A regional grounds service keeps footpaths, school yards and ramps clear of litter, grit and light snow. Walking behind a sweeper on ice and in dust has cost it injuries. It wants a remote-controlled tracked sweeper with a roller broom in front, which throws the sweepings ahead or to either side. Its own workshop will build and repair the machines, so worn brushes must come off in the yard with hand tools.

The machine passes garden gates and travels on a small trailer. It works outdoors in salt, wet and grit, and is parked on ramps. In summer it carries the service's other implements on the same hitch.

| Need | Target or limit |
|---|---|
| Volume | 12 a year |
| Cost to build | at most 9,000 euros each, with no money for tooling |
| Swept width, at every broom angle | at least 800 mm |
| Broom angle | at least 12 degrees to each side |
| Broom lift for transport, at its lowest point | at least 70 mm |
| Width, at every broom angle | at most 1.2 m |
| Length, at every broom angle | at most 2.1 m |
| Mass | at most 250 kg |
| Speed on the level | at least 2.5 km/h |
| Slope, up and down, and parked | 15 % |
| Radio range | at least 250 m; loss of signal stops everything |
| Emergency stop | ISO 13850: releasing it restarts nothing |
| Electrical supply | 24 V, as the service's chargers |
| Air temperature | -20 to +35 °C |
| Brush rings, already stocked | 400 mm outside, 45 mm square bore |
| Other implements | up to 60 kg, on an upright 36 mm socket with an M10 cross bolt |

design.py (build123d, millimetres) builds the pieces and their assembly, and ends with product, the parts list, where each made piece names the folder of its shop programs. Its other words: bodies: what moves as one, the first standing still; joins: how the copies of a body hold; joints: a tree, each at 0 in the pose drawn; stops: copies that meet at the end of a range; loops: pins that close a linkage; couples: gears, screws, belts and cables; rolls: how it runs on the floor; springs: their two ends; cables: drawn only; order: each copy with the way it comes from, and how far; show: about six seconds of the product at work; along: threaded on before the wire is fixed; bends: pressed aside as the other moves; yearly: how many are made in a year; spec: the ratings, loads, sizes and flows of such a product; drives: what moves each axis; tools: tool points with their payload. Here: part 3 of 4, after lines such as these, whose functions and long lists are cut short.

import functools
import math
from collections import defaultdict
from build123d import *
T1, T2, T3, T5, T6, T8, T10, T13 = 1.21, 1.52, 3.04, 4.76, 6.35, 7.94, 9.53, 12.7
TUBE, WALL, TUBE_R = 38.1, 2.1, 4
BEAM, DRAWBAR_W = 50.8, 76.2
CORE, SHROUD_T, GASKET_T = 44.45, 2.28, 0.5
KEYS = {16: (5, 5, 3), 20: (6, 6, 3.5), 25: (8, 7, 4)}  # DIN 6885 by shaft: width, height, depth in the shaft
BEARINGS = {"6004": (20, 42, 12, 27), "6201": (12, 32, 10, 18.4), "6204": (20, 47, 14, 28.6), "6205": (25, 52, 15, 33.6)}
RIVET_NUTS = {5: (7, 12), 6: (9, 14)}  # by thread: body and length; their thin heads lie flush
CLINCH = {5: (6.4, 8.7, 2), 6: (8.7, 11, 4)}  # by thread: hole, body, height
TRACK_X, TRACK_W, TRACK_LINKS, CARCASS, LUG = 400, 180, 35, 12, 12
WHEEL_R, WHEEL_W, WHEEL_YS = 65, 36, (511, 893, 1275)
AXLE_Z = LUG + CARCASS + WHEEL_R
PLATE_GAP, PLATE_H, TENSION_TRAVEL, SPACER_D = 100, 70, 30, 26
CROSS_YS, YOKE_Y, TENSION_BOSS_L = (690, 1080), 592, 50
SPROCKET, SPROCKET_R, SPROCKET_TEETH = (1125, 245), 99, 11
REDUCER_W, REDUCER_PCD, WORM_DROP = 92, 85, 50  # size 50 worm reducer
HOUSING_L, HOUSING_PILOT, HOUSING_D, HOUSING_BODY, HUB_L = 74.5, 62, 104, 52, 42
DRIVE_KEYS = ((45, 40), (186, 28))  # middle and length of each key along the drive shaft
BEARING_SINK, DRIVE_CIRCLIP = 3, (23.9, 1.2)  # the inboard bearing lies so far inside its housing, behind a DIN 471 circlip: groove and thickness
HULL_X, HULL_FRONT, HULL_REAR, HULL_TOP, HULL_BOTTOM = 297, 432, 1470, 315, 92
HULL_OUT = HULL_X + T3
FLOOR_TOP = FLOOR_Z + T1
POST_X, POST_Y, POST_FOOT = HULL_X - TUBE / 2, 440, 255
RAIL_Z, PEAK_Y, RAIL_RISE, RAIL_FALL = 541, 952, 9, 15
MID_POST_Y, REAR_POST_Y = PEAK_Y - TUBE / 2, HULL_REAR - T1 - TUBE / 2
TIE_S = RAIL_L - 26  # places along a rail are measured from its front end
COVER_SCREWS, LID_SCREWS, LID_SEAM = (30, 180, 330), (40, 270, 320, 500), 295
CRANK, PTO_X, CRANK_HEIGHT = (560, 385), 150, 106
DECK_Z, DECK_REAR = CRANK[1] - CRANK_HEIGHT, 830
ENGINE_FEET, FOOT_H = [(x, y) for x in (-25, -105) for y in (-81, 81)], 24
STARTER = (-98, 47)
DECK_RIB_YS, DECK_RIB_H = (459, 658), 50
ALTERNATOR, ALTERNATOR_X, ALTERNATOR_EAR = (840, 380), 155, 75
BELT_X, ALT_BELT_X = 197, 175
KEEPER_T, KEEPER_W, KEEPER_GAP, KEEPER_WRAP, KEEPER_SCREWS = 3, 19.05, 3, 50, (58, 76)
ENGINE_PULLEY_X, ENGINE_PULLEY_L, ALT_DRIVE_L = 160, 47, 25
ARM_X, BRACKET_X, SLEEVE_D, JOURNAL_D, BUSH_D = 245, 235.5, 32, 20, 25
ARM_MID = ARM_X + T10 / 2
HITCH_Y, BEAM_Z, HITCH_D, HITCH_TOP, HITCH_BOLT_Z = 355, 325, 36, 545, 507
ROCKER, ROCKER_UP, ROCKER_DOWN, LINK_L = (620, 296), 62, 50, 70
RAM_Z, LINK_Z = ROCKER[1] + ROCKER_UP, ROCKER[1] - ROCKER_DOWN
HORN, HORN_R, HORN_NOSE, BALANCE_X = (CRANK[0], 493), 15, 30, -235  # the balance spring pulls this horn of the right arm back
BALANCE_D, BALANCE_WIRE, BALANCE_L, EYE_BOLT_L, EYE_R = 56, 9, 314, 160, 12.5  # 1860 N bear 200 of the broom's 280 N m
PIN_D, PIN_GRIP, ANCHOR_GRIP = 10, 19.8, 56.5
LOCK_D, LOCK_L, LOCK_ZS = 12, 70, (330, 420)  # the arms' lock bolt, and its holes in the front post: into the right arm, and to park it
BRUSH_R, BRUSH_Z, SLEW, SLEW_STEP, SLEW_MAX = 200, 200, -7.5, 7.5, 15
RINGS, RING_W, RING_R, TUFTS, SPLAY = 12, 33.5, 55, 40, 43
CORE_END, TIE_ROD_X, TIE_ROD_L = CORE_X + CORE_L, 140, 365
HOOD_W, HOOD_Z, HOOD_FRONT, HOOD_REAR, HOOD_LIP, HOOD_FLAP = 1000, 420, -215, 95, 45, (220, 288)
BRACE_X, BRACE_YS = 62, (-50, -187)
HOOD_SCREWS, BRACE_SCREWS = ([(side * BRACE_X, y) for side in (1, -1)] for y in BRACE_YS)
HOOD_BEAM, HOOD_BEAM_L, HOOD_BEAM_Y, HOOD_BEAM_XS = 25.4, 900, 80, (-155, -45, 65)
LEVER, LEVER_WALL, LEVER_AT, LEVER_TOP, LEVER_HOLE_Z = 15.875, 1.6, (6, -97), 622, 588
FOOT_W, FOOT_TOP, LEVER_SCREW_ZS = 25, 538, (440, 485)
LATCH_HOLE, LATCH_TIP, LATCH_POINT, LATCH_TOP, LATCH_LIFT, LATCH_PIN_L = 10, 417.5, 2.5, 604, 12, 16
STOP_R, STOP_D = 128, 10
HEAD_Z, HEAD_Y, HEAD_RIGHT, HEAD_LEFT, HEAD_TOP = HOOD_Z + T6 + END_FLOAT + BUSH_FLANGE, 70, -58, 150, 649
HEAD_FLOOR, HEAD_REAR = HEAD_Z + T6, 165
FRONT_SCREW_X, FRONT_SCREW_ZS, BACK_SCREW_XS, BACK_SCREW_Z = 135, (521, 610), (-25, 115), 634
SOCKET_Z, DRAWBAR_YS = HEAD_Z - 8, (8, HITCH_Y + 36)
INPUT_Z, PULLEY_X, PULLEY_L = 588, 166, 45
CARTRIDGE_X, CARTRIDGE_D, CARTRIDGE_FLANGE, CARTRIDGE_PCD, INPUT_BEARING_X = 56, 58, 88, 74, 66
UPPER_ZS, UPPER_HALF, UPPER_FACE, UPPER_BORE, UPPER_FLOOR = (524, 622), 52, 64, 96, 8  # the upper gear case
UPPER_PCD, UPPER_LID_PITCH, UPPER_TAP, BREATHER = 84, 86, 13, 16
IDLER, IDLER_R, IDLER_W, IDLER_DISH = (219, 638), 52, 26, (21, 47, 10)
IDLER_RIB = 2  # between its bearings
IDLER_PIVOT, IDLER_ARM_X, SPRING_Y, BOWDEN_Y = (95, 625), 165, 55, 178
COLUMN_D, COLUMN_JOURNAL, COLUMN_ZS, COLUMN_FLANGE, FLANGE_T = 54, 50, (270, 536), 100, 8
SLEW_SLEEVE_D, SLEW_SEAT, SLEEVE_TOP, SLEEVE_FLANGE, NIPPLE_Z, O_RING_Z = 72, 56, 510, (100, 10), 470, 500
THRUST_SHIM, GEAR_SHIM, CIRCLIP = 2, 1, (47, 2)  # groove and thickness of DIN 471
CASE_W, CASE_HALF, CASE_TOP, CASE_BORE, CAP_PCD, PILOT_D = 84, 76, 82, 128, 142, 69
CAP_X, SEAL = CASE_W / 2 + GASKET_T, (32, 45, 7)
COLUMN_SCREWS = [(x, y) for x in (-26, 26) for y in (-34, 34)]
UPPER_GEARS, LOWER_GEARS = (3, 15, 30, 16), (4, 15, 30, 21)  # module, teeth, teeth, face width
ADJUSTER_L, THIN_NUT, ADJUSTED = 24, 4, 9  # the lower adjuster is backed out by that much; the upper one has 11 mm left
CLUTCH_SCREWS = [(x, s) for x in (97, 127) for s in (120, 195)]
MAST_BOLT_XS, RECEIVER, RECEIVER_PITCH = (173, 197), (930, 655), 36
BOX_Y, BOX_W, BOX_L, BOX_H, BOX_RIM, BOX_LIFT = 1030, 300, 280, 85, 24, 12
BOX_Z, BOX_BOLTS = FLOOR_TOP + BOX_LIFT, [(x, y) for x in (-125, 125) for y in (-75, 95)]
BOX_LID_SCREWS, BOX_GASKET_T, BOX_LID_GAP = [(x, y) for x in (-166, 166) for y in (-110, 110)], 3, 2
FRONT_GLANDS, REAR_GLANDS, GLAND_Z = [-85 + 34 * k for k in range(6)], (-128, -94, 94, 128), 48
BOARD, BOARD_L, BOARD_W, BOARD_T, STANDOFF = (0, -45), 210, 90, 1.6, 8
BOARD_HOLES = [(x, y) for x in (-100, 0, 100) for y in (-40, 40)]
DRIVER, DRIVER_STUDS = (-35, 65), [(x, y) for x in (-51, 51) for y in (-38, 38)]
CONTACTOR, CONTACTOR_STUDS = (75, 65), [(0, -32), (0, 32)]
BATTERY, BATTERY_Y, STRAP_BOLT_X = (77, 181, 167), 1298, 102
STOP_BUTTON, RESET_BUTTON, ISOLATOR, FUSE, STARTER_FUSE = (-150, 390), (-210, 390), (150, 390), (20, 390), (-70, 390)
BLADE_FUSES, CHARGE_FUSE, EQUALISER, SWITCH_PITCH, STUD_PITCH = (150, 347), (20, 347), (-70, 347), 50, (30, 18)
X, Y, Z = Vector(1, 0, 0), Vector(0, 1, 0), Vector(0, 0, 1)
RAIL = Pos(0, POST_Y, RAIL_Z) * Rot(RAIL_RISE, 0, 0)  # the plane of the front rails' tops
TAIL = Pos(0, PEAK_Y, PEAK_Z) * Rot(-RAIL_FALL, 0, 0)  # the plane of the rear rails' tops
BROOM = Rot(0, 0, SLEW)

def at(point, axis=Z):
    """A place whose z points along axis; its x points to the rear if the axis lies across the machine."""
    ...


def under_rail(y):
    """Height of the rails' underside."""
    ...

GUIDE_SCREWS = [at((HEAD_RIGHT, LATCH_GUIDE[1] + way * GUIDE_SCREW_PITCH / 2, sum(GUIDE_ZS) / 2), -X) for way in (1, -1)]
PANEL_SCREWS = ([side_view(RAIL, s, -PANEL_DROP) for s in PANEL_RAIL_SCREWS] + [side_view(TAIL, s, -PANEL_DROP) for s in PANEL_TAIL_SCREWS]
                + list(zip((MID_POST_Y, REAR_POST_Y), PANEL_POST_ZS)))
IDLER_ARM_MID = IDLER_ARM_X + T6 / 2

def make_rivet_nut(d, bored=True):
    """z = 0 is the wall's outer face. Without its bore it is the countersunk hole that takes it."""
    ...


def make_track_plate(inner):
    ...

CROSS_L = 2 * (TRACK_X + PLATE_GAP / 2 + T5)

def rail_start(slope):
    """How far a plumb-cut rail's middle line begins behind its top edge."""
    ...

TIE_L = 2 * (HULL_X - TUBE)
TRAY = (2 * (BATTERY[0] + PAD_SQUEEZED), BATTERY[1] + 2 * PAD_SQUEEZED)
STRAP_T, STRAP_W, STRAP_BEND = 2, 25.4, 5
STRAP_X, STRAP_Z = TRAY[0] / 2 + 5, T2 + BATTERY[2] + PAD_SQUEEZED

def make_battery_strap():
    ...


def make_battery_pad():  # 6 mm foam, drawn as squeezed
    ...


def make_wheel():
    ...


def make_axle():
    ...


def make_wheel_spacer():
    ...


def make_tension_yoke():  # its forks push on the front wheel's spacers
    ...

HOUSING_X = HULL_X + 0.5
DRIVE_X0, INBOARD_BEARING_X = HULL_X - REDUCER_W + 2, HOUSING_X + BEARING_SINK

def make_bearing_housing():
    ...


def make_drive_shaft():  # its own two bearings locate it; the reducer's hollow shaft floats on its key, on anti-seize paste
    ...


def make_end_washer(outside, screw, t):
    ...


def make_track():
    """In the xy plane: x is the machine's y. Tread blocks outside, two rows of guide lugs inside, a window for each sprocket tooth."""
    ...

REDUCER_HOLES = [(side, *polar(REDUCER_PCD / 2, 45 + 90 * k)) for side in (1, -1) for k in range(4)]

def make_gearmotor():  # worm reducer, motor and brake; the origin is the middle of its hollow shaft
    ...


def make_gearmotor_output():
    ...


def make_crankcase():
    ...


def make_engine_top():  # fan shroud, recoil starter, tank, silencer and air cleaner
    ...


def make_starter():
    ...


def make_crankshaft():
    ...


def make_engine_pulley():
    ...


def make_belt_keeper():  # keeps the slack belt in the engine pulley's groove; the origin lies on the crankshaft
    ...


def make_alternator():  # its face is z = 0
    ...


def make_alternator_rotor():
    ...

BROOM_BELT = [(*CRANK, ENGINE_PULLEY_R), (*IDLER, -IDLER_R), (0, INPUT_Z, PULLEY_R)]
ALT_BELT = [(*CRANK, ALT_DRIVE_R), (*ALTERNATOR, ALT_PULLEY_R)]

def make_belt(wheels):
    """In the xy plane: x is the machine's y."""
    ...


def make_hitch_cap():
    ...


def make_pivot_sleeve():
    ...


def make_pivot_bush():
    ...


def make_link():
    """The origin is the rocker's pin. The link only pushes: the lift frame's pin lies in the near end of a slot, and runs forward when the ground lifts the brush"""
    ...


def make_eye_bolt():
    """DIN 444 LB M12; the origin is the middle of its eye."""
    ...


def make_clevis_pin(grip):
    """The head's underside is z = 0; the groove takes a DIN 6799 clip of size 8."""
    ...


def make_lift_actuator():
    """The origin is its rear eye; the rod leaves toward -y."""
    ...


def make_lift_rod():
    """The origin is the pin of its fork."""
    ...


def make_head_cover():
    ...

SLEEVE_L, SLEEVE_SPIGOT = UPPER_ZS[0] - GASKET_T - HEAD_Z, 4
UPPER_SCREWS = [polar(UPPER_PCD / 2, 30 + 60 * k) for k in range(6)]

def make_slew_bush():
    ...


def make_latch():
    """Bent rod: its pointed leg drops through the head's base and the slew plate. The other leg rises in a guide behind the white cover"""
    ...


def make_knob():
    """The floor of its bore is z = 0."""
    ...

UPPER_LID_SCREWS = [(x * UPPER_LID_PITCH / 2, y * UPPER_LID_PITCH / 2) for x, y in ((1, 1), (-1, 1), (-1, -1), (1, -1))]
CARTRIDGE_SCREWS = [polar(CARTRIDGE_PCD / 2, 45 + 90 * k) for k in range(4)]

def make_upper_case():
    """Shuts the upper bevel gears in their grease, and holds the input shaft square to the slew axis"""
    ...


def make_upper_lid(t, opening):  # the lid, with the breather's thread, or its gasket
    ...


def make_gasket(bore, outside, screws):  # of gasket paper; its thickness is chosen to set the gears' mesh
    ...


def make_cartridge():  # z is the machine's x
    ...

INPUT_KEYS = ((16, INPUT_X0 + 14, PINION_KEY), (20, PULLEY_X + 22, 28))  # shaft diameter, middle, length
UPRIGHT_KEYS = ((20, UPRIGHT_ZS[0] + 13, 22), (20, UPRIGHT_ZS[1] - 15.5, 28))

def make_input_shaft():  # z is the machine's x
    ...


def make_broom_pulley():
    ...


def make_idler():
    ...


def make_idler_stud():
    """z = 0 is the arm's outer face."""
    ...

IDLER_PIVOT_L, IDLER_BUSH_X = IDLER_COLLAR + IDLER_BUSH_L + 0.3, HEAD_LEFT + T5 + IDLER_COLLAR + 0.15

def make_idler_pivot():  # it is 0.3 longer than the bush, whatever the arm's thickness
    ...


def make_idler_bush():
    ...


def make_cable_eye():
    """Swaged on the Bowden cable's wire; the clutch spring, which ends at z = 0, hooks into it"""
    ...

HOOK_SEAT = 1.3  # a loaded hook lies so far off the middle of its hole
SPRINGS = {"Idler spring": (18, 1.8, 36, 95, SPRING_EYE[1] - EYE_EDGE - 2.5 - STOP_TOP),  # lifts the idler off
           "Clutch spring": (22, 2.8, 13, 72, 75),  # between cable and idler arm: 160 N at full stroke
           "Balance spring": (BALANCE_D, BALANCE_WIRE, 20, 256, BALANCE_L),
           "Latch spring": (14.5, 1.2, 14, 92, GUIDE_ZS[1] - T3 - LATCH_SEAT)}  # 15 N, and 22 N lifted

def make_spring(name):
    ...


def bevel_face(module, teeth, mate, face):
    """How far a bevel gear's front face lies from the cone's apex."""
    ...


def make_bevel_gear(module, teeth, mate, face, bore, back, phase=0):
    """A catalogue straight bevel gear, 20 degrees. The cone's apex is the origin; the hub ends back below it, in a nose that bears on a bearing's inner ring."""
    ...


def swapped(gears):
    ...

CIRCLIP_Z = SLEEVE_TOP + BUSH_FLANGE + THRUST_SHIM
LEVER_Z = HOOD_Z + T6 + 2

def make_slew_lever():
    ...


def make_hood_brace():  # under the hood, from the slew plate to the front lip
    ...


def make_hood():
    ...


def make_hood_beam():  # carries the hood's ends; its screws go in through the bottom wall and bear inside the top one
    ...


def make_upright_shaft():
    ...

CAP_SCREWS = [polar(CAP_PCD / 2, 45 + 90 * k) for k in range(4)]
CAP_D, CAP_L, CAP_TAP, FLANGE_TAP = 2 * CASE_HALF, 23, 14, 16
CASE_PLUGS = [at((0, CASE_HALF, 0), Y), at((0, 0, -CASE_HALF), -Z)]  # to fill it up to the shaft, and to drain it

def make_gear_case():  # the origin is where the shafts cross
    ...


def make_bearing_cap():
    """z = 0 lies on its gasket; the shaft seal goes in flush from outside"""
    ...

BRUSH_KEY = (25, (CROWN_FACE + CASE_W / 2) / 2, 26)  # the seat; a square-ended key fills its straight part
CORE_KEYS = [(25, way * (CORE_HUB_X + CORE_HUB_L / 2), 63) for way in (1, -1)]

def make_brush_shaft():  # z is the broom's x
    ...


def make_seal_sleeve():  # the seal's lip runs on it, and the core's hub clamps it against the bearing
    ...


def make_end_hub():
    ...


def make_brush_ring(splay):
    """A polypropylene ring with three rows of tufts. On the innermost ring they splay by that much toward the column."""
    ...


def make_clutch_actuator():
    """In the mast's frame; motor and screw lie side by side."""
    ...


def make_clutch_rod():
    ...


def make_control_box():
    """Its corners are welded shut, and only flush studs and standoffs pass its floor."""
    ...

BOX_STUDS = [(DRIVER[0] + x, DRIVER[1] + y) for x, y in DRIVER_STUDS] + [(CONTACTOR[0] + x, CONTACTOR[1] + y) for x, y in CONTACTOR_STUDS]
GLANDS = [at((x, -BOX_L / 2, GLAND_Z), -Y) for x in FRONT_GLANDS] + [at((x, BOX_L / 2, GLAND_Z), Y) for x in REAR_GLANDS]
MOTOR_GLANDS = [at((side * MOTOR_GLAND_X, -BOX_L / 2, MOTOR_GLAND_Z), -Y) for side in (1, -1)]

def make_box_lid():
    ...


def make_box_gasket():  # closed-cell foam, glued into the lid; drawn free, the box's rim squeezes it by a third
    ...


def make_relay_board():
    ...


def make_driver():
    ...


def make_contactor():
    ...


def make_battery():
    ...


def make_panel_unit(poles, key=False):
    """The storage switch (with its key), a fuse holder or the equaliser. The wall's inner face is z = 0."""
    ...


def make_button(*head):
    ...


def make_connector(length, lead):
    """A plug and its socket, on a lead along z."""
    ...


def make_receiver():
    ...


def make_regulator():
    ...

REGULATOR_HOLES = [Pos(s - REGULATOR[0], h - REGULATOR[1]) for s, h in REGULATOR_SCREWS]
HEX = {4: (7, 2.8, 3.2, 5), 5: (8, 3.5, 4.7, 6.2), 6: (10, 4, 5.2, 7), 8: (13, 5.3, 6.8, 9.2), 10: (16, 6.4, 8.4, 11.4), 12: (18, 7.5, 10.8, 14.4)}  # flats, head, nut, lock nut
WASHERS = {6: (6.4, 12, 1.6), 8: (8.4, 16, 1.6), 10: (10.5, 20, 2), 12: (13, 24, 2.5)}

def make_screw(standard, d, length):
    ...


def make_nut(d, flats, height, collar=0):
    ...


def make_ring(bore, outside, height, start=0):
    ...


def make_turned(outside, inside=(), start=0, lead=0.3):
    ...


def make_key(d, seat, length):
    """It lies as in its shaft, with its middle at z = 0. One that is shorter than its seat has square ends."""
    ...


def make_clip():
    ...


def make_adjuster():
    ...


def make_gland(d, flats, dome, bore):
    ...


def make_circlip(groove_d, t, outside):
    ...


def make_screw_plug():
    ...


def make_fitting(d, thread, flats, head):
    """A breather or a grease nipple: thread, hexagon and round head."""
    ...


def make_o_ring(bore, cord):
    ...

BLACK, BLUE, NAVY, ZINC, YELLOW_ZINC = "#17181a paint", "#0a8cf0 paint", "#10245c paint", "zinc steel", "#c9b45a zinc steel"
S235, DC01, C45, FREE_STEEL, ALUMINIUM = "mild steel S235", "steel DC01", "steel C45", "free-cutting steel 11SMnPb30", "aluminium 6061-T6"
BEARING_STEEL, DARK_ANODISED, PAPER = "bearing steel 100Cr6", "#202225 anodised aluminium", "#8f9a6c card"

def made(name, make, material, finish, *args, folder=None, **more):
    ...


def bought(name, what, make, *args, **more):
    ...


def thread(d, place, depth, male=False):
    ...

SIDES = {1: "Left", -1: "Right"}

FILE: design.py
for name, make in {"Slew lever": make_slew_lever, "Hood beam": make_hood_beam, "Hood brace": make_hood_brace}.items():
    made(name, make, S235, BLUE)
for name, make in {"Axle": make_axle, "Wheel spacer": make_wheel_spacer, "Pivot sleeve": make_pivot_sleeve, "Idler pivot": make_idler_pivot}.items():
    made(name, make, FREE_STEEL, ZINC)
for name, make in {"Drive shaft": make_drive_shaft, "Input shaft": make_input_shaft, "Upright shaft": make_upright_shaft, "Brush shaft": make_brush_shaft,
                   "Seal sleeve": make_seal_sleeve}.items():
    made(name, make, C45, "blackened steel")
for name, make in {"Bearing housing": make_bearing_housing, "Cartridge": make_cartridge, "Gear case": make_gear_case, "Bearing cap": make_bearing_cap,
                   "Upper case": make_upper_case, "Wheel": make_wheel, "Engine pulley": make_engine_pulley, "End hub": make_end_hub}.items():
    made(name, make, ALUMINIUM, DARK_ANODISED)
for name, make in {"Pivot bush": make_pivot_bush, "Slew bush": make_slew_bush, "Idler bush": make_idler_bush}.items():
    made(name, make, "phosphor bronze", "bronze")
for name in SPRINGS:
    made(name, make_spring, "spring steel", "blackened steel", name)
made("Upper lid", make_upper_lid, ALUMINIUM, DARK_ANODISED, T6, BREATHER)
made("Lid gasket", make_upper_lid, "card", PAPER, GASKET_T, UPPER_BORE)
made("Cartridge gasket", make_gasket, "card", PAPER, CARTRIDGE_D, CARTRIDGE_FLANGE, CARTRIDGE_SCREWS)
made("Cap gasket", make_gasket, "card", PAPER, CASE_BORE, CAP_D, CAP_SCREWS)
made("Inner track plate", make_track_plate, S235, BLACK, True)
made("Outer track plate", make_track_plate, S235, BLACK, False)
made("Slew latch", make_latch, "structural steel S355", NAVY)
made("Belt keeper", make_belt_keeper, S235, BLACK)
made("Battery strap", make_battery_strap, S235, BLACK)
made("Tension yoke", make_tension_yoke, S235, ZINC)
made("Link", make_link, S235, ZINC)
made("End washer", make_end_washer, S235, ZINC, 32, 8, T3)
made("Gear washer", make_end_washer, S235, ZINC, 22, 6, T3)
made("Hitch cap", make_hitch_cap, FREE_STEEL, YELLOW_ZINC)
made("Clevis pin", make_clevis_pin, FREE_STEEL, ZINC, PIN_GRIP)
made("Anchor pin", make_clevis_pin, "alloy steel 42CrMo4", ZINC, ANCHOR_GRIP)
made("Idler stud", make_idler_stud, C45, ZINC)
made("Broom pulley", make_broom_pulley, ALUMINIUM, "#0a7af0 paint")
made("Idler", make_idler, ALUMINIUM, "#c4c7ce paint")
made("Head cover", make_head_cover, DC01, "white paint")
made("Hood", make_hood, DC01, BLUE)
made("Control box", make_control_box, "aluminium 5052-H32", "aluminium")
made("Control box lid", make_box_lid, "aluminium 5052-H32", "aluminium")
made("Box gasket", make_box_gasket, "foam", "black rubber")
made("Relay board", make_relay_board, "FR4", "green")
made("Sleeve gasket", make_gasket, "card", PAPER, SLEW_SLEEVE_D, SLEEVE_FLANGE[0], UPPER_SCREWS)

GEARMOTOR = "geared DC motor 24 V 500 W 3000 rpm, size 50 worm gear 40:1, with spring-applied brake and hand release"
ENGINE = "petrol engine (four-stroke motor) 223 cc 8 hp (5.9 kW) 3600 rpm with governor, 12 V starter and oil level switch"
GENERATOR = "alternator 28 V 40 A with A-section pulley, 75 datum"
LIFT_UNIT = "linear actuator 24 V 60 W 2500 N, stroke 75, self-locking screw, adjustable limit switches"
CLUTCH_UNIT = "linear actuator 24 V 30 W 500 N, stroke 75, self-locking screw, adjustable limit switches"
bought("Track", "rubber track 180 x 60 x 35", make_track, material="rubber", finish="#2b2b2d rubber", grams=10500)
bought("Gearmotor", GEARMOTOR, make_gearmotor, material="aluminium", finish="#9a9da2 paint", grams=7500,
       threads=[thread(8, at((s * REDUCER_W / 2, y, z), X * s), 18) for s, y, z in REDUCER_HOLES])
bought("Gearmotor output", GEARMOTOR, make_gearmotor_output, material="steel", finish="steel", grams=260)
bought("Crankcase", ENGINE, make_crankcase, material="aluminium", finish="#6f7378 paint", grams=11700)
bought("Engine top", ENGINE, make_engine_top, material="steel", finish=BLACK, grams=5500)
bought("Starter", ENGINE, make_starter, material="steel", finish="#b9b79a zinc steel", grams=1300)
bought("Crankshaft", ENGINE, make_crankshaft, material="steel", finish="steel", grams=340, threads=[thread(8, Pos(0, 0, ENGINE_PULLEY_X - PTO_X + 37), 20)])
bought("Alternator", GENERATOR, make_alternator, material="aluminium", finish="aluminium", grams=3200,
       threads=[thread(8, Pos(0, way * ALTERNATOR_EAR), 18) for way in (1, -1)])
bought("Alternator rotor", GENERATOR, make_alternator_rotor, material="steel", finish=ZINC, grams=520)
bought("Broom belt", "wrapped clutching V-belt with aramid cord A64 (13 x 1676 outside)", make_belt, BROOM_BELT, material="rubber", finish="#303034 rubber", grams=180)
bought("Alternator belt", "cogged V-belt AX31 (13 x 838 outside)", make_belt, ALT_BELT, material="rubber", finish="#303034 rubber", grams=90)
bought("Lift actuator", LIFT_UNIT, make_lift_actuator, material="aluminium", finish="#d4d6da aluminium", grams=1500)
bought("Lift rod", LIFT_UNIT, make_lift_rod, material="stainless steel 304", finish="stainless steel", grams=250)
bought("Clutch actuator", CLUTCH_UNIT, make_clutch_actuator, material="aluminium", finish=BLACK, grams=850, threads=[thread(5, at((x, s, 0), -Z), 9) for x, s in CLUTCH_SCREWS])
bought("Clutch rod", CLUTCH_UNIT, make_clutch_rod, material="stainless steel 304", finish="blackened steel", grams=90)
for name, gears, bore, back, phase in (("Upper pinion", UPPER_GEARS, 16, INPUT_BEARING_X, 0.25),
                                       ("Upper bevel wheel", swapped(UPPER_GEARS), 20, INPUT_Z - COLUMN_ZS[1] - GEAR_SHIM, 0),
                                       ("Lower pinion", LOWER_GEARS, 20, COLUMN_ZS[0] - BRUSH_Z - GEAR_SHIM, 0),
                                       ("Lower bevel wheel", swapped(LOWER_GEARS), 25, CAP_X, 0)):
    bought(name, f"case-hardened bevel gear 58 HRC, module {gears[0]}, {gears[1]} teeth, bore {bore} with keyway", make_bevel_gear, *gears, bore, back, phase,
           material="case-hardening steel 16MnCr5", finish="steel")
bought("Brush ring", "polypropylene brush ring 400, square bore 45", make_brush_ring, 0, material="PP", finish="#f5501c plastic", grams=330)
bought("Splayed brush ring", "polypropylene end brush ring 400, square bore 45", make_brush_ring, SPLAY, material="PP", finish="#f5501c plastic", grams=330)
bought("Tie rod", f"ROD M10x{TIE_ROD_L}", make_turned, [(10, TIE_ROD_L)], (), -TIE_ROD_L)
bought("Shaft seal", "radial shaft seal with dust lip DIN 3760 AS 32x45x7", make_ring, SEAL[0] - 0.2, *SEAL[1:], material="rubber NBR", finish="black rubber")
bought("O-ring", "ORING 45x3", make_o_ring, 45, 3, material="rubber NBR")
bought("Screw plug", "screw plug DIN 908 M16 x 1.5 with sealing ring", make_screw_plug, material="steel", finish=ZINC, threads=[thread(16, Pos(), 12, True)])
bought("Breather", "breather plug M16 x 1.5", make_fitting, BREATHER, 8, 22, 17, material="brass C360", finish="brass", threads=[thread(BREATHER, Pos(), 8, True)])
bought("Grease nipple", "grease nipple DIN 71412 A M6", make_fitting, 6, 5.5, 7, 6.5, material="steel", finish=ZINC, threads=[thread(6, Pos(), 5.5, True)])
bought("Thrust shim", "shim ring DIN 988 50x62x2", make_ring, COLUMN_JOURNAL, 62, THRUST_SHIM, material="steel", finish="steel")
bought("Gear shim", "shim ring DIN 988 20x28x1", make_ring, 20.1, 28, GEAR_SHIM, material="steel", finish="steel")
bought("Circlip", "circlip DIN 471 50x2", make_circlip, *CIRCLIP, 57, material="spring steel", finish="blackened steel", flexible=True)
bought("Drive circlip", "circlip DIN 471 25x1.2", make_circlip, *DRIVE_CIRCLIP, 30, material="spring steel", finish="blackened steel", flexible=True)
bought("Eye bolt", f"eye bolt DIN 444 LB M12x{EYE_BOLT_L}", make_eye_bolt, material="steel", finish=ZINC, threads=[thread(12, Pos(0, 0, -20), EYE_BOLT_L - 20, True)])
bought("Knob", "ball knob 25 with a plain 9.8 bore", make_knob, material="PA6", finish="black plastic")
bought("Battery", "sealed lead-acid AGM starter battery 12 V 20 Ah, for alternator charging", make_battery, material="ABS", finish="#26282b plastic", grams=5900)
bought("Motor driver", "dual regenerative motor driver 24 V 2 x 60 A", make_driver, material="aluminium", finish="#b02a22 anodised aluminium", grams=450)
bought("Contactor", "contactor 100 A, coil 24 V", make_contactor, material="PBT-GF30", finish="black plastic", grams=300)
PANEL_UNIT = {"material": "PA6-GF30", "threads": [thread(5, Pos(way * SWITCH_PITCH / 2, 0), 11) for way in (1, -1)]}
bought("Storage switch", "double-pole battery switch 2 x 100 A with key", make_panel_unit, 2, True, finish="#c0281e plastic", grams=150, **PANEL_UNIT)
bought("Fuse holder", "MIDI fuse holder with 80 A fuse", make_panel_unit, 1, finish="black plastic", grams=60, **PANEL_UNIT)
bought("Charge fuse", "MIDI fuse holder with 50 A fuse", make_panel_unit, 1, finish="black plastic", grams=60, **PANEL_UNIT)
bought("Blade fuses", "covered two-way blade fuse block with 10 A and 7.5 A fuses", make_panel_unit, 2, finish="black plastic", grams=50, **PANEL_UNIT)
bought("Equaliser", "potted battery equaliser 2 x 12 V 2 A with fused leads", make_panel_unit, 2, finish="black plastic", grams=90, **PANEL_UNIT)
BUTTON = {"material": "PA6-GF30", "threads": [thread(22, Pos(), 16, True)]}
bought("Stop button", "latching emergency stop button 22 mm, 24 V 6 A", make_button, (18, 8), (40, 14), finish="#d01810 plastic", grams=50, **BUTTON)
bought("Reset button", "push button 22 mm, normally open, 24 V 6 A", make_button, (24, 4), finish="#1850c0 plastic", grams=35, **BUTTON)
bought("Stop button nut", "ring nut M22 x 1.5", make_nut, 22, 27, 6, material="PA6-GF30", finish="black plastic", threads=[thread(22, Pos(0, 0, 6), 6)])
bought("Receiver", "sealed radio receiver 2.4 GHz, 6 channels, 300 m, 5 V", make_receiver, material="ABS", finish="#55585e plastic", grams=30)
bought("Regulator", "alternator regulator 28 V", make_regulator, material="aluminium", finish=BLACK, grams=120, threads=[thread(5, p, 11) for p in REGULATOR_HOLES])
bought("Engine plug", "sealed inline plug and socket, 5 poles, 15 A", make_connector, 40, 8, material="PA6", finish="#c0241c plastic")
bought("Charging plug", "sealed charging plug with cap, 2 poles, 30 A", make_connector, 35, 7, material="PA6", finish="#8c8e92 plastic")
bought("Gland", "GLAND M16", make_gland, 16, 19, 21.2, 10, finish="black plastic")
bought("Gland nut", "ISO4035 M16x1.5", make_nut, 16, 24, 8)
bought("Motor gland", "cable gland M20 x 1.5 for 7 to 13 mm, IP68", make_gland, 20, 24, 26, 13, material="PA6", finish="black plastic", threads=[thread(20, Pos(), 8, True)])
bought("Motor gland nut", "gland lock nut M20 x 1.5", make_nut, 20, 26, 6, material="PA6", finish="black plastic", threads=[thread(20, Pos(0, 0, 6), 6)])
bought("Grommet", "rubber grommet 16 x 24", make_turned, [(26.5, 2), (24, T1), (26.5, 2)], [(16, 4 + T1)], -2, material="rubber EPDM", finish="black rubber")
bought("Cable adjuster", "Bowden cable adjuster M8 with sheath socket", make_adjuster, material="brass C360", finish="nickel", threads=[thread(8, Pos(), ADJUSTER_L, True)])
bought("Cable eye", "swaged eye for a 2 mm wire", make_cable_eye, material="steel", finish=ZINC)
bought("Thin nut M8", "ISO4035 M8", make_nut, 8, 13, THIN_NUT)
for d, (_, length) in RIVET_NUTS.items():
    bought(f"Rivet nut M{d}", f"thin-head rivet nut M{d}", make_rivet_nut, d, material="steel", finish=ZINC, threads=[thread(d, Pos(), length)])
bought("Clip", "DIN6799 8", make_clip)
for d, (hole, body, height) in CLINCH.items():
    bought(f"Clinch nut M{d}", f"CLINCH M{d}", make_turned, [(hole, 0.9), (body, height)], [(d, height + 0.9)], -0.9)
bought("Battery pad", "self-adhesive foam tape 25 x 6", make_battery_pad, material="foam", finish="black rubber")
bought("Shim", "shim ring DIN 988 12x18x2", make_ring, 12.1, 18, IDLER_RIB, material="steel", finish="steel")
bought("Standoff", f"STANDOFF M3x{STANDOFF}", make_ring, 3, 4.2, STANDOFF)
bought("Stud", "STUD M4x12", make_turned, [(4, 12)])
bought("Box stud", "STUD M6x25", make_turned, [(6, 25)])
bought("Box spacer", f"spacer 6.4 x 15 x {BOX_LIFT}", make_ring, 6.4, 15, BOX_LIFT, material="aluminium", finish="aluminium")
bought("Lid spacer", f"spacer 5.3 x 10 x {BOX_LID_GAP}", make_ring, 5.3, 10, BOX_LID_GAP, material="aluminium", finish="aluminium")
bought("Latch pin", f"ISO2338 3x{LATCH_PIN_L}", make_turned, [(3, LATCH_PIN_L)])
bought("Stop pin", "ISO2338 10x18", make_turned, [(STOP_D, 18)], (), 0, 1)
for number, (bore, outer, width, split_d) in BEARINGS.items():
    bought(f"Inner ring {number}", f"ball bearing {number}-2RS", make_ring, bore, split_d, width, material=BEARING_STEEL, finish="steel")
    bought(f"Outer ring {number}", f"ball bearing {number}-2RS", make_ring, split_d + 0.6, outer, width, material=BEARING_STEEL, finish="steel")


def screw(standard, d, length):
    kind = {"ISO4017": "Bolt", "ISO4762": "Cap screw", "ISO7380": "Button screw", "ISO7045": "Pan screw"}[standard]
    return bought(f"{kind} M{d}x{length}", f"{standard} M{d}x{length}", make_screw, standard, d, length)


def nut(d, lock=True):
    flats, _, height, collar = HEX[d]
    return bought(f"{'Lock nut' if lock else 'Nut'} M{d}", f"{'ISO10511' if lock else 'ISO4032'} M{d}", make_nut, d, flats, height, collar * lock)


def washer(d):
    return bought(f"Washer M{d}", f"ISO7089 M{d}", make_ring, *WASHERS[d])


def key(d, seat, form):
    length = seat - KEYS[d][0] * (form == "B")
    size = "{}x{}x{}".format(*KEYS[d][:2], length)
    return bought(f"Key {size}", f"parallel key DIN 6885 {form} {size}", make_key, d, seat, length, material=C45, finish="steel")


# ---------------------------------------------------------------- where each copy lies, in the order of assembly

PLACES, BODIES, JOINS, HOOKED, ORDER = defaultdict(list), {"frame": []}, [], [], []


def copy(body, name, place):
    PLACES[name].append(place)
    BODIES.setdefault(body, []).append(f"{name}-{len(PLACES[name])}")
    return BODIES[body][-1]

def put(steps, copies, way, travel=60):
    """One step; way is a direction or a list of straight moves from the copies' place outward."""
    moves = {"path": [list(v) for v in way]} if isinstance(way, list) else {"from": [round(v, 6) for v in way], "travel": travel}
    steps.append({"put": copies, **moves})


def fit(steps, body, name, places, way=None, travel=60, then=()):
    """Copies that come in along way; if none is given, down their own z. then: further moves that lead outside."""
    several = isinstance(places, list)
    places = places if several else [places]
    copies = [copy(body, name, p) for p in places]
    way = Plane(places[0]).z_dir if way is None else way
    put(steps, copies, [way * travel, *then] if then else way, travel)
    return copies if several else copies[0]


def group(steps, name, inner, way, travel=300):
    steps.append({"group": name, "steps": inner})
    put(steps, ["@" + name], way, travel)


def join(how, first, *others):
    JOINS.extend([first, other, how] for other in others)


def raised(places, z):
    return [p * Pos(0, 0, z) for p in places]


def beneath(places, z):
    return [p * Pos(0, 0, -z) * Rot(180, 0, 0) for p in places]


def bolted(steps, body, places, d, length, grip=None, standard="ISO4017", washed=False, then=(), nut_then=()):
    """Screws whose heads bear at places; with grip, a lock nut lies that far below."""
    if washed:
        fit(steps, body, washer(d), places, travel=15, then=then)
    screws = fit(steps, body, screw(standard, d, length), raised(places, WASHERS[d][2] if washed else 0), travel=length + 5, then=then)
    if grip:
        fit(steps, body, nut(d), beneath(places, grip), travel=length - grip + 3, then=nut_then)
    return screws


def bearing(steps, number, place, way, shaft_body, seat_body, travel=40):
    rings = [copy(shaft_body, f"Inner ring {number}", place), copy(seat_body, f"Outer ring {number}", place)]
    put(steps, rings, way, travel)
    return rings


def keyed(steps, body, shaft, place, d, z, length, form="A"):
    """A round-ended key is tight in its seat; a square-ended one lies in it, shut in by its hub."""
    fitted = fit(steps, body, key(d, length, form), place * Pos(0, 0, z), Plane(place).x_dir, 15)
    if form == "A":
        join("press", shaft, fitted)


def end_bolt(steps, body, place, d=8):
    """A thick washer and a screw clamp a hub on a shaft's end."""
    fit(steps, body, "End washer" if d == 8 else "Gear washer", place, travel=20)
    fit(steps, body, screw("ISO4017", d, 20 if d == 8 else 16), place * Pos(0, 0, T3), travel=22)


def adjuster(steps, body, place, grip, out=0):
    """The end of the Bowden cable's sheath, locked through a plate by a nut on each side."""
    inner = []
    fit(inner, body, "Cable adjuster", place * Pos(0, 0, THIN_NUT + out))
    fit(inner, body, "Thin nut M8", place, -Plane(place).z_dir, ADJUSTER_L)
    group(steps, f"{body} adjuster", inner, Plane(place).z_dir, ADJUSTER_L)
    fit(steps, body, "Thin nut M8", beneath([place], grip), travel=ADJUSTER_L - grip)


def coil(steps, name, start, end, way, then=()):
    """A spring from one (body, point) to another; its hooks pass through holes that run along x."""
    run = Vector(end[1]) - Vector(start[1])
    fitted = fit(steps, start[0], name, Plane(start[1], x_dir=Y.cross(run) if abs(run.Z) > abs(run.Y) else run.cross(Z), z_dir=run).location, way, then=then)
    HOOKED.append({"copy": fitted, "from": [start[0], list(start[1])], "to": [end[0], list(end[1])]})


def plate_at(x, t, side=1):
    """For a plate drawn from x = 0 to t whose inner face lies x from the middle."""
    return Pos(x if side > 0 else -x - t, 0, 0)


# Screws in tapped holes go in with medium thread locker. Bearing journals are k5, bores of keyed hubs H7; both are drawn at their nominal size
# The frame is MIG welded in a jig, with mandrels through the pivot and sprocket holes, and powder coated.
cross_tubes = fit(ORDER, "frame", "Cross tube", [at((-CROSS_L / 2, y, AXLE_Z), X) for y in CROSS_YS], Z)
hull = dict(zip(SIDES, fit(ORDER, "frame", "Hull side", [plate_at(HULL_X, T3, side) for side in SIDES], Z)))
for side in SIDES:
    join("weld", hull[side], *cross_tubes)
    for name, x in (("Inner track plate", TRACK_X - PLATE_GAP / 2 - T5), ("Outer track plate", TRACK_X + PLATE_GAP / 2)):
        join("weld", fit(ORDER, "frame", name, plate_at(x, T5, side), X * side, 130), *cross_tubes)
    join("weld", cross_tubes[0], fit(ORDER, "frame", "Tension boss", at((side * TRACK_X, CROSS_YS[0], AXLE_Z), -Y), travel=250))
pan = fit(ORDER, "frame", "Belly pan", Pos(), Z, 320)
join("weld", pan, *hull.values())
tray = fit(ORDER, "frame", "Battery tray", Pos(0, BATTERY_Y, FLOOR_TOP), Z, 350)
join("weld", pan, tray)
join("weld", fit(ORDER, "frame", "Floor rib", Pos(0, BATTERY_Y - 30, 0), -Z), pan, *hull.values())
steps, keeper_screws = [], [Pos(BELT_X, CRANK[0] + y, DECK_Z) for y in KEEPER_SCREWS]
deck = fit(steps, "frame", "Engine deck", Pos())
join("press", deck, *fit(steps, "frame", "Clinch nut M5", beneath(keeper_screws, T3), travel=10))
ribs = fit(steps, "frame", "Deck rib", [Pos(0, y, 0) for y in DECK_RIB_YS], -Z)
group(ORDER, "deck", steps, Z, 200)
for plate in (deck, *ribs):
    join("weld", plate, *hull.values())
join("weld", deck, *ribs)
join("weld", deck, *fit(ORDER, "frame", "Pivot bracket", [plate_at(BRACKET_X - T5, T5, side) for side in SIDES], Z, 150))
alternator_bracket = fit(ORDER, "frame", "Alternator bracket", Pos(ALTERNATOR_X, 0, 0), Z, 150)
tubes = {}
for side, word in SIDES.items():
    x = side * POST_X
    posts = [fit(ORDER, "frame", name, Pos(x, y, z), Z, 200) for name, y, z in
             (("Front post", POST_Y + TUBE / 2, DECK_Z), (f"{word} mid post", MID_POST_Y, POST_FOOT), (f"{word} rear post", REAR_POST_Y, POST_FOOT))]
    join("weld", hull[side], *posts)
    front_rail = fit(ORDER, "frame", f"{word} front rail", RAIL * Pos(x, rail_start(RAIL_RISE), -TUBE / 2) * Rot(-90, 0, 0), Z)
    rear_rail = fit(ORDER, "frame", f"{word} rear rail", TAIL * Pos(x, rail_start(-RAIL_FALL), -TUBE / 2) * Rot(-90, 0, 0), Z)
    rail_end = at((x, POST_Y, (RAIL_Z + under_rail(POST_Y)) / 2), -Y)
    join("weld", front_rail, *posts[:2], fit(ORDER, "frame", "Rail cap", rail_end))
    join("weld", rear_rail, front_rail, posts[2])
    tubes[side] = front_rail, rear_rail, *posts[1:]
join("weld", alternator_bracket, deck, tubes[1][2])
join("weld", tubes[-1][2], fit(ORDER, "frame", "Spring lug", at((BALANCE_X, PEAK_Y, HORN[1]), Y)))
tie = fit(ORDER, "frame", "Tie", RAIL * at((-TIE_L / 2, TIE_S, -TUBE / 2), X), Z)
join("weld", tie, tubes[1][0], tubes[-1][0])
join("crimp", tie, *fit(ORDER, "frame", "Rivet nut M6", [RAIL * Pos(x, TIE_S) for x in MAST_BOLT_XS], travel=20))
for side, (front_rail, rear_rail, mid_post, rear_post) in tubes.items():
    flank = [at((side * HULL_X, *p), X * side) for p in PANEL_SCREWS]
    for tube, places in ((front_rail, [RAIL * Pos(side * POST_X, s) for s in COVER_SCREWS]), (rear_rail, [TAIL * Pos(side * POST_X, s) for s in LID_SCREWS]),
                         (front_rail, flank[:2]), (rear_rail, flank[2:4]), (mid_post, flank[4:5]), (rear_post, flank[5:])):
        join("crimp", tube, *fit(ORDER, "frame", "Rivet nut M5", places, travel=20))

# Running gear
WHEEL_NAMES, wheels, sprockets, gearmotors, tracks = ("front wheel", "middle wheel", "rear wheel"), {}, {}, {}, {}
for side, word in SIDES.items():
    x, out, word = side * TRACK_X, X * side, word.lower()
    steps, boss_front = [], CROSS_YS[0] - TENSION_BOSS_L / 2
    fit(steps, "frame", "Tension yoke", Pos(x, WHEEL_YS[0], AXLE_Z))
    fit(steps, "frame", screw("ISO4017", 12, 160), at((x, YOKE_Y - T5, AXLE_Z), -Y), travel=170)
    for y in (YOKE_Y, boss_front - HEX[12][2]):
        fit(steps, "frame", nut(12, False), at((x, y, AXLE_Z), Y), travel=170)
    group(ORDER, f"{word} tensioner", steps, -Y, 310)
    fit(ORDER, "frame", nut(12), at((x, boss_front + TENSION_BOSS_L, AXLE_Z), Y), travel=45)
    for name, y in zip(WHEEL_NAMES, WHEEL_YS):
        steps, body, hub = [], f"{word} {name}", at((x, y, AXLE_Z), X)
        wheels[body] = fit(steps, body, "Wheel", hub)
        axle = fit(steps, "frame", "Axle", hub, travel=80)
        for way, z in ((1, WHEEL_W / 2 - BEARINGS["6204"][2]), (-1, -WHEEL_W / 2)):
            inner, outer = bearing(steps, "6204", hub * Pos(0, 0, z), X * way, "frame", body, 60)
            join("press", wheels[body], outer)
            fit(steps, "frame", "Wheel spacer", at((x + way * WHEEL_W / 2, y, AXLE_Z), X * way))
        group(ORDER, body, steps, -Y if y == WHEEL_YS[0] else -Z, 160)
        for way in (1, -1):
            bolted(ORDER, "frame", [at((x + way * (PLATE_GAP / 2 + T5), y, AXLE_Z), X * way)], 10, 25, washed=True)

    body, steps = f"{word} sprocket", []
    axis = lambda distance, way=1: at((side * distance, *SPROCKET), out * way)
    middle = HULL_X - REDUCER_W / 2
    gearmotors[word] = [copy("frame", "Gearmotor", Pos(side * middle, *SPROCKET)), copy(body, "Gearmotor output", axis(middle))]
    put(ORDER, gearmotors[word], [out * -100, Y * 160, Z * 500])
    housing = fit(steps, "frame", "Bearing housing", axis(HOUSING_X))
    shaft = fit(steps, body, "Drive shaft", axis(DRIVE_X0), travel=180)
    for z, way in ((INBOARD_BEARING_X, -1), (HOUSING_X + HOUSING_L - BEARINGS["6205"][2], 1)):
        inner, outer = bearing(steps, "6205", axis(z), out * way, body, "frame", 120)
        join("press", housing, outer)
        join("press", shaft, inner)
    join("snap", shaft, fit(steps, body, "Drive circlip", axis(INBOARD_BEARING_X, -1), travel=120))
    for z, length in DRIVE_KEYS:
        keyed(steps, body, shaft, axis(DRIVE_X0), 25, z, length)
    group(ORDER, f"{word} drive shaft", steps, out, 260)
    bolted(ORDER, "frame", [axis(HULL_OUT + HOUSING_BODY) * Pos(y, z) for s, y, z in REDUCER_HOLES if s > 0], 8, 70, standard="ISO4762")
    steps = []
    hub = fit(steps, body, "Sprocket hub", axis(HOUSING_X + HOUSING_L))
    sprockets[word] = fit(steps, body, "Sprocket", axis(TRACK_X))
    join("weld", hub, sprockets[word])
    group(ORDER, body, steps, out, 120)
    end_bolt(ORDER, body, axis(HOUSING_X + HOUSING_L + HUB_L))
    tracks[word] = copy("frame", "Track", at((x, 0, 0), X))
    ORDER.append({"put": [tracks[word]], "in_place": "wound"})  # endless: it is levered on with the front wheel slid back

# Batteries and control box
walls = [at(Vector(0, BATTERY_Y, FLOOR_TOP + 16) + way * (side * size / 2), way * side) for way, size in zip((X, Y), TRAY) for side in SIDES]
join("glue", tray, *fit(ORDER, "frame", "Battery pad", walls, Z, 500))
for side in SIDES:
    fit(ORDER, "frame", "Battery", Pos(side * (BATTERY[0] / 2 + 0.1), BATTERY_Y, FLOOR_TOP + T2), Z, 500)
steps = []
join("glue", fit(steps, "frame", "Battery strap", Pos(0, BATTERY_Y, FLOOR_TOP)), fit(steps, "frame", "Battery pad", Pos(0, BATTERY_Y, FLOOR_TOP + STRAP_Z), -Z, 200))
group(ORDER, "battery strap", steps, Z, 500)
bolted(ORDER, "frame", [Pos(side * STRAP_BOLT_X, BATTERY_Y, FLOOR_TOP + STRAP_T) for side in SIDES], 6, 12, T1 + STRAP_T)
BOX, steps = Pos(0, BOX_Y, BOX_Z), []
box = fit(steps, "frame", "Control box", BOX)
board_posts = [BOX * Pos(BOARD[0] + x, BOARD[1] + y) for x, y in BOARD_HOLES]
box_feet, lid_screws = [BOX * Pos(x, y) for x, y in BOX_BOLTS], [BOX * Pos(x, y, BOX_H) for x, y in BOX_LID_SCREWS]
join("press", box, *fit(steps, "frame", "Standoff", board_posts, -Z, 20))
join("press", box, *fit(steps, "frame", "Stud", [BOX * Pos(*p) for p in BOX_STUDS], -Z, 20))
join("press", box, *fit(steps, "frame", "Box stud", beneath(box_feet, -T2), Z, 30))
join("press", box, *fit(steps, "frame", "Clinch nut M5", beneath(lid_screws, T2), travel=10))
for name, glands in (("Gland", GLANDS[:len(FRONT_GLANDS)]), ("Gland", GLANDS[len(FRONT_GLANDS):]), ("Motor gland", MOTOR_GLANDS)):
    fit(steps, "frame", name, [BOX * p for p in glands], travel=20)
    fit(steps, "frame", f"{name} nut", beneath([BOX * p for p in glands], T2), travel=12)
fit(steps, "frame", "Motor driver", BOX * Pos(*DRIVER, T2), Z, 100)
fit(steps, "frame", "Contactor", BOX * Pos(*CONTACTOR, T2), Z, 100)
fit(steps, "frame", nut(4), [BOX * Pos(*p, T2 + 4) for p in BOX_STUDS], Z, 90)
fit(steps, "frame", "Relay board", BOX * Pos(*BOARD, STANDOFF), Z, 100)
bolted(steps, "frame", raised(board_posts, STANDOFF + BOARD_T), 3, 6, standard="ISO7045")
fit(steps, "frame", "Box spacer", beneath(box_feet, 0), travel=30)
fit(steps, "frame", "Lid spacer", lid_screws, travel=20)
inside, lid_place = [], BOX * Pos(0, 0, BOX_H + BOX_LID_GAP)
join("glue", fit(inside, "frame", "Control box lid", lid_place), fit(inside, "frame", "Box gasket", lid_place * Pos(0, 0, -BOX_GASKET_T), -Z))
group(steps, "box lid", inside, Z, 40)
bolted(steps, "frame", raised(lid_screws, BOX_LID_GAP + T2), 5, 8, standard="ISO7380")
group(ORDER, "control box", steps, [Z * 30, X * -21, Z * 180, Y * 110, Z * 350])
fit(ORDER, "frame", nut(6), beneath(box_feet, BOX_LIFT + T1), travel=20)
for name, (x, z) in (("Blade fuses", BLADE_FUSES), ("Charge fuse", CHARGE_FUSE), ("Equaliser", EQUALISER),
                     ("Storage switch", ISOLATOR), ("Fuse holder", FUSE), ("Fuse holder", STARTER_FUSE)):
    fit(ORDER, "frame", name, at((x, HULL_REAR - T1, z), Y), -Y)
    bolted(ORDER, "frame", [at((x + way * SWITCH_PITCH / 2, HULL_REAR, z), Y) for way in (1, -1)], 5, 10, standard="ISO7380")
for name, (x, z) in (("Stop button", STOP_BUTTON), ("Reset button", RESET_BUTTON)):
    fit(ORDER, "frame", name, at((x, HULL_REAR, z), Y))
    fit(ORDER, "frame", "Stop button nut", at((x, HULL_REAR - T1, z), -Y))


# Lift
def pivot(side, point):
    fit(ORDER, "frame", "Pivot sleeve", at((side * BRACKET_X, *point), X * side), travel=80)
    bolted(ORDER, "frame", [at((side * (BRACKET_X - T5), *point), X * -side)], 12, 90, HULL_OUT + 4 - BRACKET_X + T5, then=[Z * 400])


def pinned(steps, body, name, head, point, grip):
    pin = fit(steps, body, name, at((head, *point), X), travel=grip + 5)
    join("snap", pin, fit(steps, body, "Clip", at((head - grip - 0.05, *point), -X), -Y, 16))
    return pin


steps = []
beam = fit(steps, "lift", "Lift beam", at((-ARM_X, HITCH_Y, BEAM_Z), X))
hitch_pin = fit(steps, "lift", "Hitch pin", Pos(0, HITCH_Y, 0), Z, 80)
arms = [fit(steps, "lift", f"{word} lift arm", plate_at(ARM_X, T10, side), X * side) for side, word in SIDES.items()]
join("weld", beam, hitch_pin, *arms)
for side, arm in zip(SIDES, arms):
    join("press", arm, fit(steps, "lift", "Pivot bush", at((side * ARM_X, *CRANK), X * side)))
rocker = fit(steps, "rocker", "Rocker", at((ARM_X, *ROCKER), X), Y)
join("press", rocker, fit(steps, "rocker", "Pivot bush", at((ARM_X, *ROCKER), X)))
PIN_HEAD = ARM_MID + PIN_GRIP / 2
links = [fit(steps, "link", "Link", at((x, ROCKER[0], LINK_Z), X), X * way) for way, x in ((-1, PIN_HEAD - PIN_GRIP), (1, PIN_HEAD - T5))]
pinned(steps, "link", "Clevis pin", PIN_HEAD, (ROCKER[0], LINK_Z), PIN_GRIP)
tail_pin = pinned(steps, "float", "Clevis pin", PIN_HEAD, (ROCKER[0] - LINK_L, LINK_Z), PIN_GRIP)
group(ORDER, "lift frame", steps, [Y * 12, Z * 205, X * -4, Z * 200])
for side, point in ((1, CRANK), (-1, CRANK), (1, ROCKER)):
    pivot(side, point)
lift_unit = [copy("ram", "Lift actuator", Pos(ARM_MID, MID_POST_Y, RAM_Z)), copy("lift rod", "Lift rod", Pos(ARM_MID, ROCKER[0], RAM_Z))]
put(ORDER, lift_unit, [Z * 70, Y * -35, X * 200])
pinned(ORDER, "lift rod", "Clevis pin", PIN_HEAD, (ROCKER[0], RAM_Z), PIN_GRIP)
pinned(ORDER, "frame", "Anchor pin", HULL_X, (MID_POST_Y, RAM_Z), ANCHOR_GRIP)

# The balance spring is hooked in slack and drawn up by the eye bolt's nuts, until the brush bears on the ground with 140 N.
horn_hook, steps = Vector(-ARM_MID, *HORN) + Y * HOOK_SEAT, []
eye_hook = Vector(BALANCE_X, horn_hook.Y + math.sqrt(BALANCE_L ** 2 - (ARM_MID + BALANCE_X) ** 2), HORN[1])
fit(steps, "frame", "Eye bolt", at(eye_hook - Y * 0.5, -Y))
fit(steps, "frame", nut(12, False), at((BALANCE_X, PEAK_Y, HORN[1]), -Y), Y, 100)
group(ORDER, "eye bolt", steps, [Y * -170, Z * 300])
fit(ORDER, "frame", nut(12), at((BALANCE_X, PEAK_Y + T8, HORN[1]), Y), travel=80)
coil(ORDER, "Balance spring", ("frame", eye_hook), ("lift", horn_hook), Y, [Z * 300])
# The lock bolt is parked in the right front post. Before the broom comes off, it goes into the lower hole and through the right arm.
bolted(ORDER, "frame", [at((-HULL_X, POST_Y + TUBE / 2, LOCK_ZS[1]), -X)], LOCK_D, LOCK_L, TUBE, nut_then=[Z * 300])

# Alternator and engine
face = at((ALTERNATOR_X, *ALTERNATOR), X)
alternator = [copy("frame", "Alternator", face), copy("alternator", "Alternator rotor", face)]
put(ORDER, alternator, [X * -45, Y * -10, Z * 400])
bolted(ORDER, "frame", [face * Pos(0, way * ALTERNATOR_EAR, T5) for way in (1, -1)], 8, 20, washed=True, then=[X * 20, Y * 50, Z * 400])
steps, shaft_line = [], at((PTO_X, *CRANK), X)
engine = [copy("frame", "Crankcase", Pos(PTO_X, *CRANK)), copy("crank", "Crankshaft", shaft_line), copy("frame", "Engine top", Pos(PTO_X, *CRANK)),
          copy("frame", "Starter", shaft_line * Pos(*STARTER, -150))]
put(steps, engine, Z)
keyed(steps, "crank", engine[1], shaft_line, 20, 29, 28)
engine_pulley = fit(steps, "crank", "Engine pulley", at((ENGINE_PULLEY_X, *CRANK), X))
end_bolt(steps, "crank", at((ENGINE_PULLEY_X + ENGINE_PULLEY_L - 8, *CRANK), X))
for way in (1, -1):
    bolted(steps, "frame", [Pos(PTO_X + x, CRANK[0] + y, DECK_Z + FOOT_H) for x, y in ENGINE_FEET if y * way > 0], 8, 40, then=[Y * (way * 200)])
group(ORDER, "engine", steps, [Z * 17, Y * -8, Z * 400])
under_deck = [at((PTO_X + x, CRANK[0] + y, DECK_Z - T3), -Z) for x, y in ENGINE_FEET]
fit(ORDER, "frame", washer(8), under_deck, travel=220)
fit(ORDER, "frame", nut(8), raised(under_deck, WASHERS[8][2]), travel=220)
ORDER.append({"put": [copy("frame", "Alternator belt", at((ALT_BELT_X, 0, 0), X))], "in_place": "wound"})  # endless: laid on with the alternator swung in

# The broom is built aside. First the gear head, a weldment.
broom = []
base = fit(broom, "lift", "Head base", Pos(0, 0, HEAD_Z))
sleeve = fit(broom, "lift", "Slew sleeve", Pos(0, 0, HEAD_Z))
drawbar = fit(broom, "lift", "Drawbar", Pos(0, DRAWBAR_YS[0], HEAD_FLOOR + BEAM / 2) * Rot(90, 0, 0) * Rot(0, 180, 0), Y, 100)
head_side = fit(broom, "lift", "Head side", Pos(), X)
wall = fit(broom, "lift", "Head wall", Pos(), Z, 230)
join("weld", base, sleeve, head_side, wall)
join("weld", head_side, wall, fit(broom, "lift", "Cable stop", Pos(0, 0, HEAD_FLOOR), X))
join("weld", drawbar, sleeve, wall, base, fit(broom, "lift", "Hitch socket", Pos(0, HITCH_Y, 0), Z, 80))
join("press", sleeve, fit(broom, "lift", "Slew bush", at((0, 0, HEAD_Z), -Z)), fit(broom, "lift", "Slew bush", Pos(0, 0, SLEEVE_TOP), Z, 170))
fit(broom, "lift", "Grease nipple", at((0, -SLEW_SLEEVE_D / 2, NIPPLE_Z), -Y))
join("press", head_side, *fit(broom, "lift", "Clinch nut M6", [at((FRONT_SCREW_X, T5 - HEAD_Y, z), Y) for z in FRONT_SCREW_ZS], travel=10))
join("press", wall, *fit(broom, "lift", "Clinch nut M6", [at((x, HEAD_Y - SHROUD_T, BACK_SCREW_Z), -Y) for x in BACK_SCREW_XS], travel=10))
join("press", wall, *fit(broom, "lift", "Clinch nut M5", beneath(GUIDE_SCREWS, SHROUD_T), travel=10))
join("press", base, fit(broom, "lift", "Stop pin", Pos(-STOP_R, 0, HOOD_Z + 1)))

# The column with its upright shaft, the hood and the lower gear case. The slew plate is welded from below, to the shoulder, away from journal and bearing seats.
# Shims and gaskets are chosen for a backlash of 0.1 to 0.2 in each pair of gears. Both cases are filled to half with semi-fluid gear grease, NLGI 00 EP.
steps = []
column = fit(steps, "slew", "Column", BROOM)
slew_plate = fit(steps, "slew", "Slew plate", BROOM * Pos(0, 0, HOOD_Z), Z, 130)
join("weld", slew_plate, column, fit(steps, "slew", "Lever foot", BROOM * Pos(LEVER_AT[0] + LEVER / 2, LEVER_AT[1])))
fit(steps, "slew", "Slew lever", BROOM * Pos(*LEVER_AT, LEVER_Z))
bolted(steps, "slew", [BROOM * at((LEVER_AT[0] + LEVER / 2 + T5, LEVER_AT[1], z), X) for z in LEVER_SCREW_ZS], 5, 30, LEVER + T5)
fit(steps, "slew", "O-ring", Pos(0, 0, O_RING_Z))
upright = fit(steps, "upright shaft", "Upright shaft", BROOM, Z, 400)
for z, way in ((COLUMN_ZS[0], -1), (COLUMN_ZS[1] - BEARINGS["6004"][2], 1)):
    inner, outer = bearing(steps, "6004", Pos(0, 0, z), Z * way, "upright shaft", "slew", 60)
    join("press", column, outer)
    join("press", upright, inner)
    fit(steps, "upright shaft", "Gear shim", at((0, 0, COLUMN_ZS[way > 0]), Z * way))
for sizes in UPRIGHT_KEYS:
    keyed(steps, "upright shaft", upright, BROOM, *sizes)
lower_pinion = fit(steps, "upright shaft", "Lower pinion", BROOM * at((0, 0, BRUSH_Z), -Z))
end_bolt(steps, "upright shaft", at((0, 0, BRUSH_Z + bevel_face(*LOWER_GEARS)), -Z))
inside = []
join("weld", fit(inside, "slew", "Hood", BROOM), fit(inside, "slew", "Hood beam", BROOM * at((-HOOD_BEAM_L / 2, HOOD_BEAM_Y, HOOD_Z - T2 - HOOD_BEAM / 2), X), -Z))
fit(inside, "slew", "Hood brace", [BROOM * Pos(side * BRACE_X, 0, HOOD_Z - T2 - T3) for side in SIDES], -Z)
bolted(inside, "slew", [BROOM * Pos(x, y, HOOD_Z) for x, y in BRACE_SCREWS], 5, 6, standard="ISO7380")
group(steps, "hood", inside, -Z, 220)
bolted(steps, "slew", [BROOM * at((x, y, HOOD_Z - T2 - T3), -Z) for x, y in HOOD_SCREWS], 6, 10, standard="ISO7380")
bolted(steps, "slew", [BROOM * at((x, HOOD_BEAM_Y, HOOD_Z - T2 - WALL), -Z) for x in HOOD_BEAM_XS], 6, 10, standard="ISO7380", then=[Z * -30])
CASE = BROOM * Pos(0, 0, BRUSH_Z)
case = fit(steps, "slew", "Gear case", CASE, -Z)
across = lambda x, way=1: BROOM * at((x, 0, BRUSH_Z), X * way)
LEFT_WAY = Plane(across(0)).z_dir
for side in SIDES:
    bolted(steps, "slew", [CASE * Pos(x, y, CASE_TOP + FLANGE_T) for x, y in COLUMN_SCREWS if x * side > 0], 8, 20, then=[LEFT_WAY * (side * 520)])
inside = []
brush_shaft = fit(inside, "brush", "Brush shaft", across(0))
keyed(inside, "brush", brush_shaft, across(0), *BRUSH_KEY, "B")
lower_wheel = fit(inside, "brush", "Lower bevel wheel", across(0, -1), LEFT_WAY, 160)
group(steps, "brush shaft", inside, LEFT_WAY, 680)
for side, word in SIDES.items():
    inside, seat, way = [], across(side * CAP_X, side), LEFT_WAY * side
    cap = fit(inside, "slew", "Bearing cap", seat)
    inner, outer = bearing(inside, "6205", seat, -way, "brush", "slew")
    join("press", cap, outer, fit(inside, "slew", "Shaft seal", seat * Pos(0, 0, CAP_L - SEAL[2])))
    join("press", brush_shaft, inner)
    fit(inside, "slew", "Cap gasket", seat * Pos(0, 0, -GASKET_T), -way)
    group(steps, f"{word.lower()} bearing cap", inside, way, 480)
    bolted(steps, "slew", [seat * Pos(y, z, FLANGE_T) for y, z in CAP_SCREWS], 6, 20, standard="ISO4762")
    fit(steps, "brush", "Seal sleeve", seat * Pos(0, 0, BEARINGS["6205"][2]), travel=460)
for sizes in CORE_KEYS:
    keyed(steps, "brush", brush_shaft, across(0), *sizes)
for place in CASE_PLUGS:
    fit(steps, "slew", "Screw plug", CASE * place, travel=20)
group(broom, "column", steps, -Z, 220)
fit(broom, "slew", "Thrust shim", Pos(0, 0, CIRCLIP_Z - THRUST_SHIM), Z, 150)
join("snap", column, fit(broom, "slew", "Circlip", Pos(0, 0, CIRCLIP_Z), Z, 150))

# The upper gear case, and the input shaft in its cartridge
fit(broom, "lift", "Sleeve gasket", Pos(0, 0, HEAD_Z + SLEEVE_L), Z, 140)
fit(broom, "lift", "Upper case", Pos(), Z, 140)
bolted(broom, "lift", [Pos(x, y, UPPER_ZS[0] + UPPER_FLOOR) for x, y in UPPER_SCREWS], 6, 16, standard="ISO4762", then=[Z * 120])
upper_wheel = fit(broom, "upright shaft", "Upper bevel wheel", BROOM * Pos(0, 0, INPUT_Z), Z, 130)
end_bolt(broom, "upright shaft", Pos(0, 0, INPUT_Z - bevel_face(*swapped(UPPER_GEARS))))
steps, turned_by = [], Rot(0, 0, SLEW * UPPER_GEARS[2] / UPPER_GEARS[1])
INPUT = at((0, 0, INPUT_Z), X)
on_input = lambda x: INPUT * Pos(0, 0, x) * turned_by
cartridge = fit(steps, "lift", "Cartridge", INPUT)
input_shaft = fit(steps, "broom pulley", "Input shaft", on_input(0), travel=140)
for x, way in ((INPUT_BEARING_X, -1), (PULLEY_X - BEARINGS["6204"][2], 1)):
    inner, outer = bearing(steps, "6204", on_input(x), X * way, "broom pulley", "lift", 70)
    join("press", cartridge, outer)
    join("press", input_shaft, inner)
for sizes in INPUT_KEYS:
    keyed(steps, "broom pulley", input_shaft, on_input(0), *sizes)
upper_pinion = fit(steps, "broom pulley", "Upper pinion", on_input(0) * Rot(180, 0, 0))
end_bolt(steps, "broom pulley", on_input(bevel_face(*UPPER_GEARS)) * Rot(180, 0, 0), 6)
fit(steps, "lift", "Cartridge gasket", INPUT * Pos(0, 0, UPPER_FACE), -X)
group(broom, "input shaft", steps, X, 160)
bolted(broom, "lift", [INPUT * Pos(y, z, UPPER_FACE + GASKET_T + FLANGE_T) for y, z in CARTRIDGE_SCREWS], 6, 20, standard="ISO4762", then=[X * 100])
LID_Z = UPPER_ZS[1] + GASKET_T
fit(broom, "lift", "Lid gasket", Pos(0, 0, UPPER_ZS[1]))
fit(broom, "lift", "Upper lid", Pos(0, 0, LID_Z))
bolted(broom, "lift", [Pos(x, y, LID_Z + T6) for x, y in UPPER_LID_SCREWS], 6, 16)
fit(broom, "lift", "Breather", Pos(0, 0, LID_Z + T6))

# Idler
adjuster(broom, "lift", at((IDLER_ARM_MID, BOWDEN_Y, HEAD_FLOOR), -Z), T5, ADJUSTED)
steps = []
idler_arm = fit(steps, "idler arm", "Idler arm", Pos(IDLER_ARM_X, 0, 0))
join("press", idler_arm, fit(steps, "idler arm", "Idler bush", at((IDLER_BUSH_X, *IDLER_PIVOT), X)))
stud = fit(steps, "idler arm", "Idler stud", at((IDLER_ARM_X + T6, *IDLER), X))
fit(steps, "idler arm", nut(10), at((IDLER_ARM_X, *IDLER), -X))
inside = []
idler = fit(inside, "idler", "Idler", at((BELT_X, *IDLER), X))
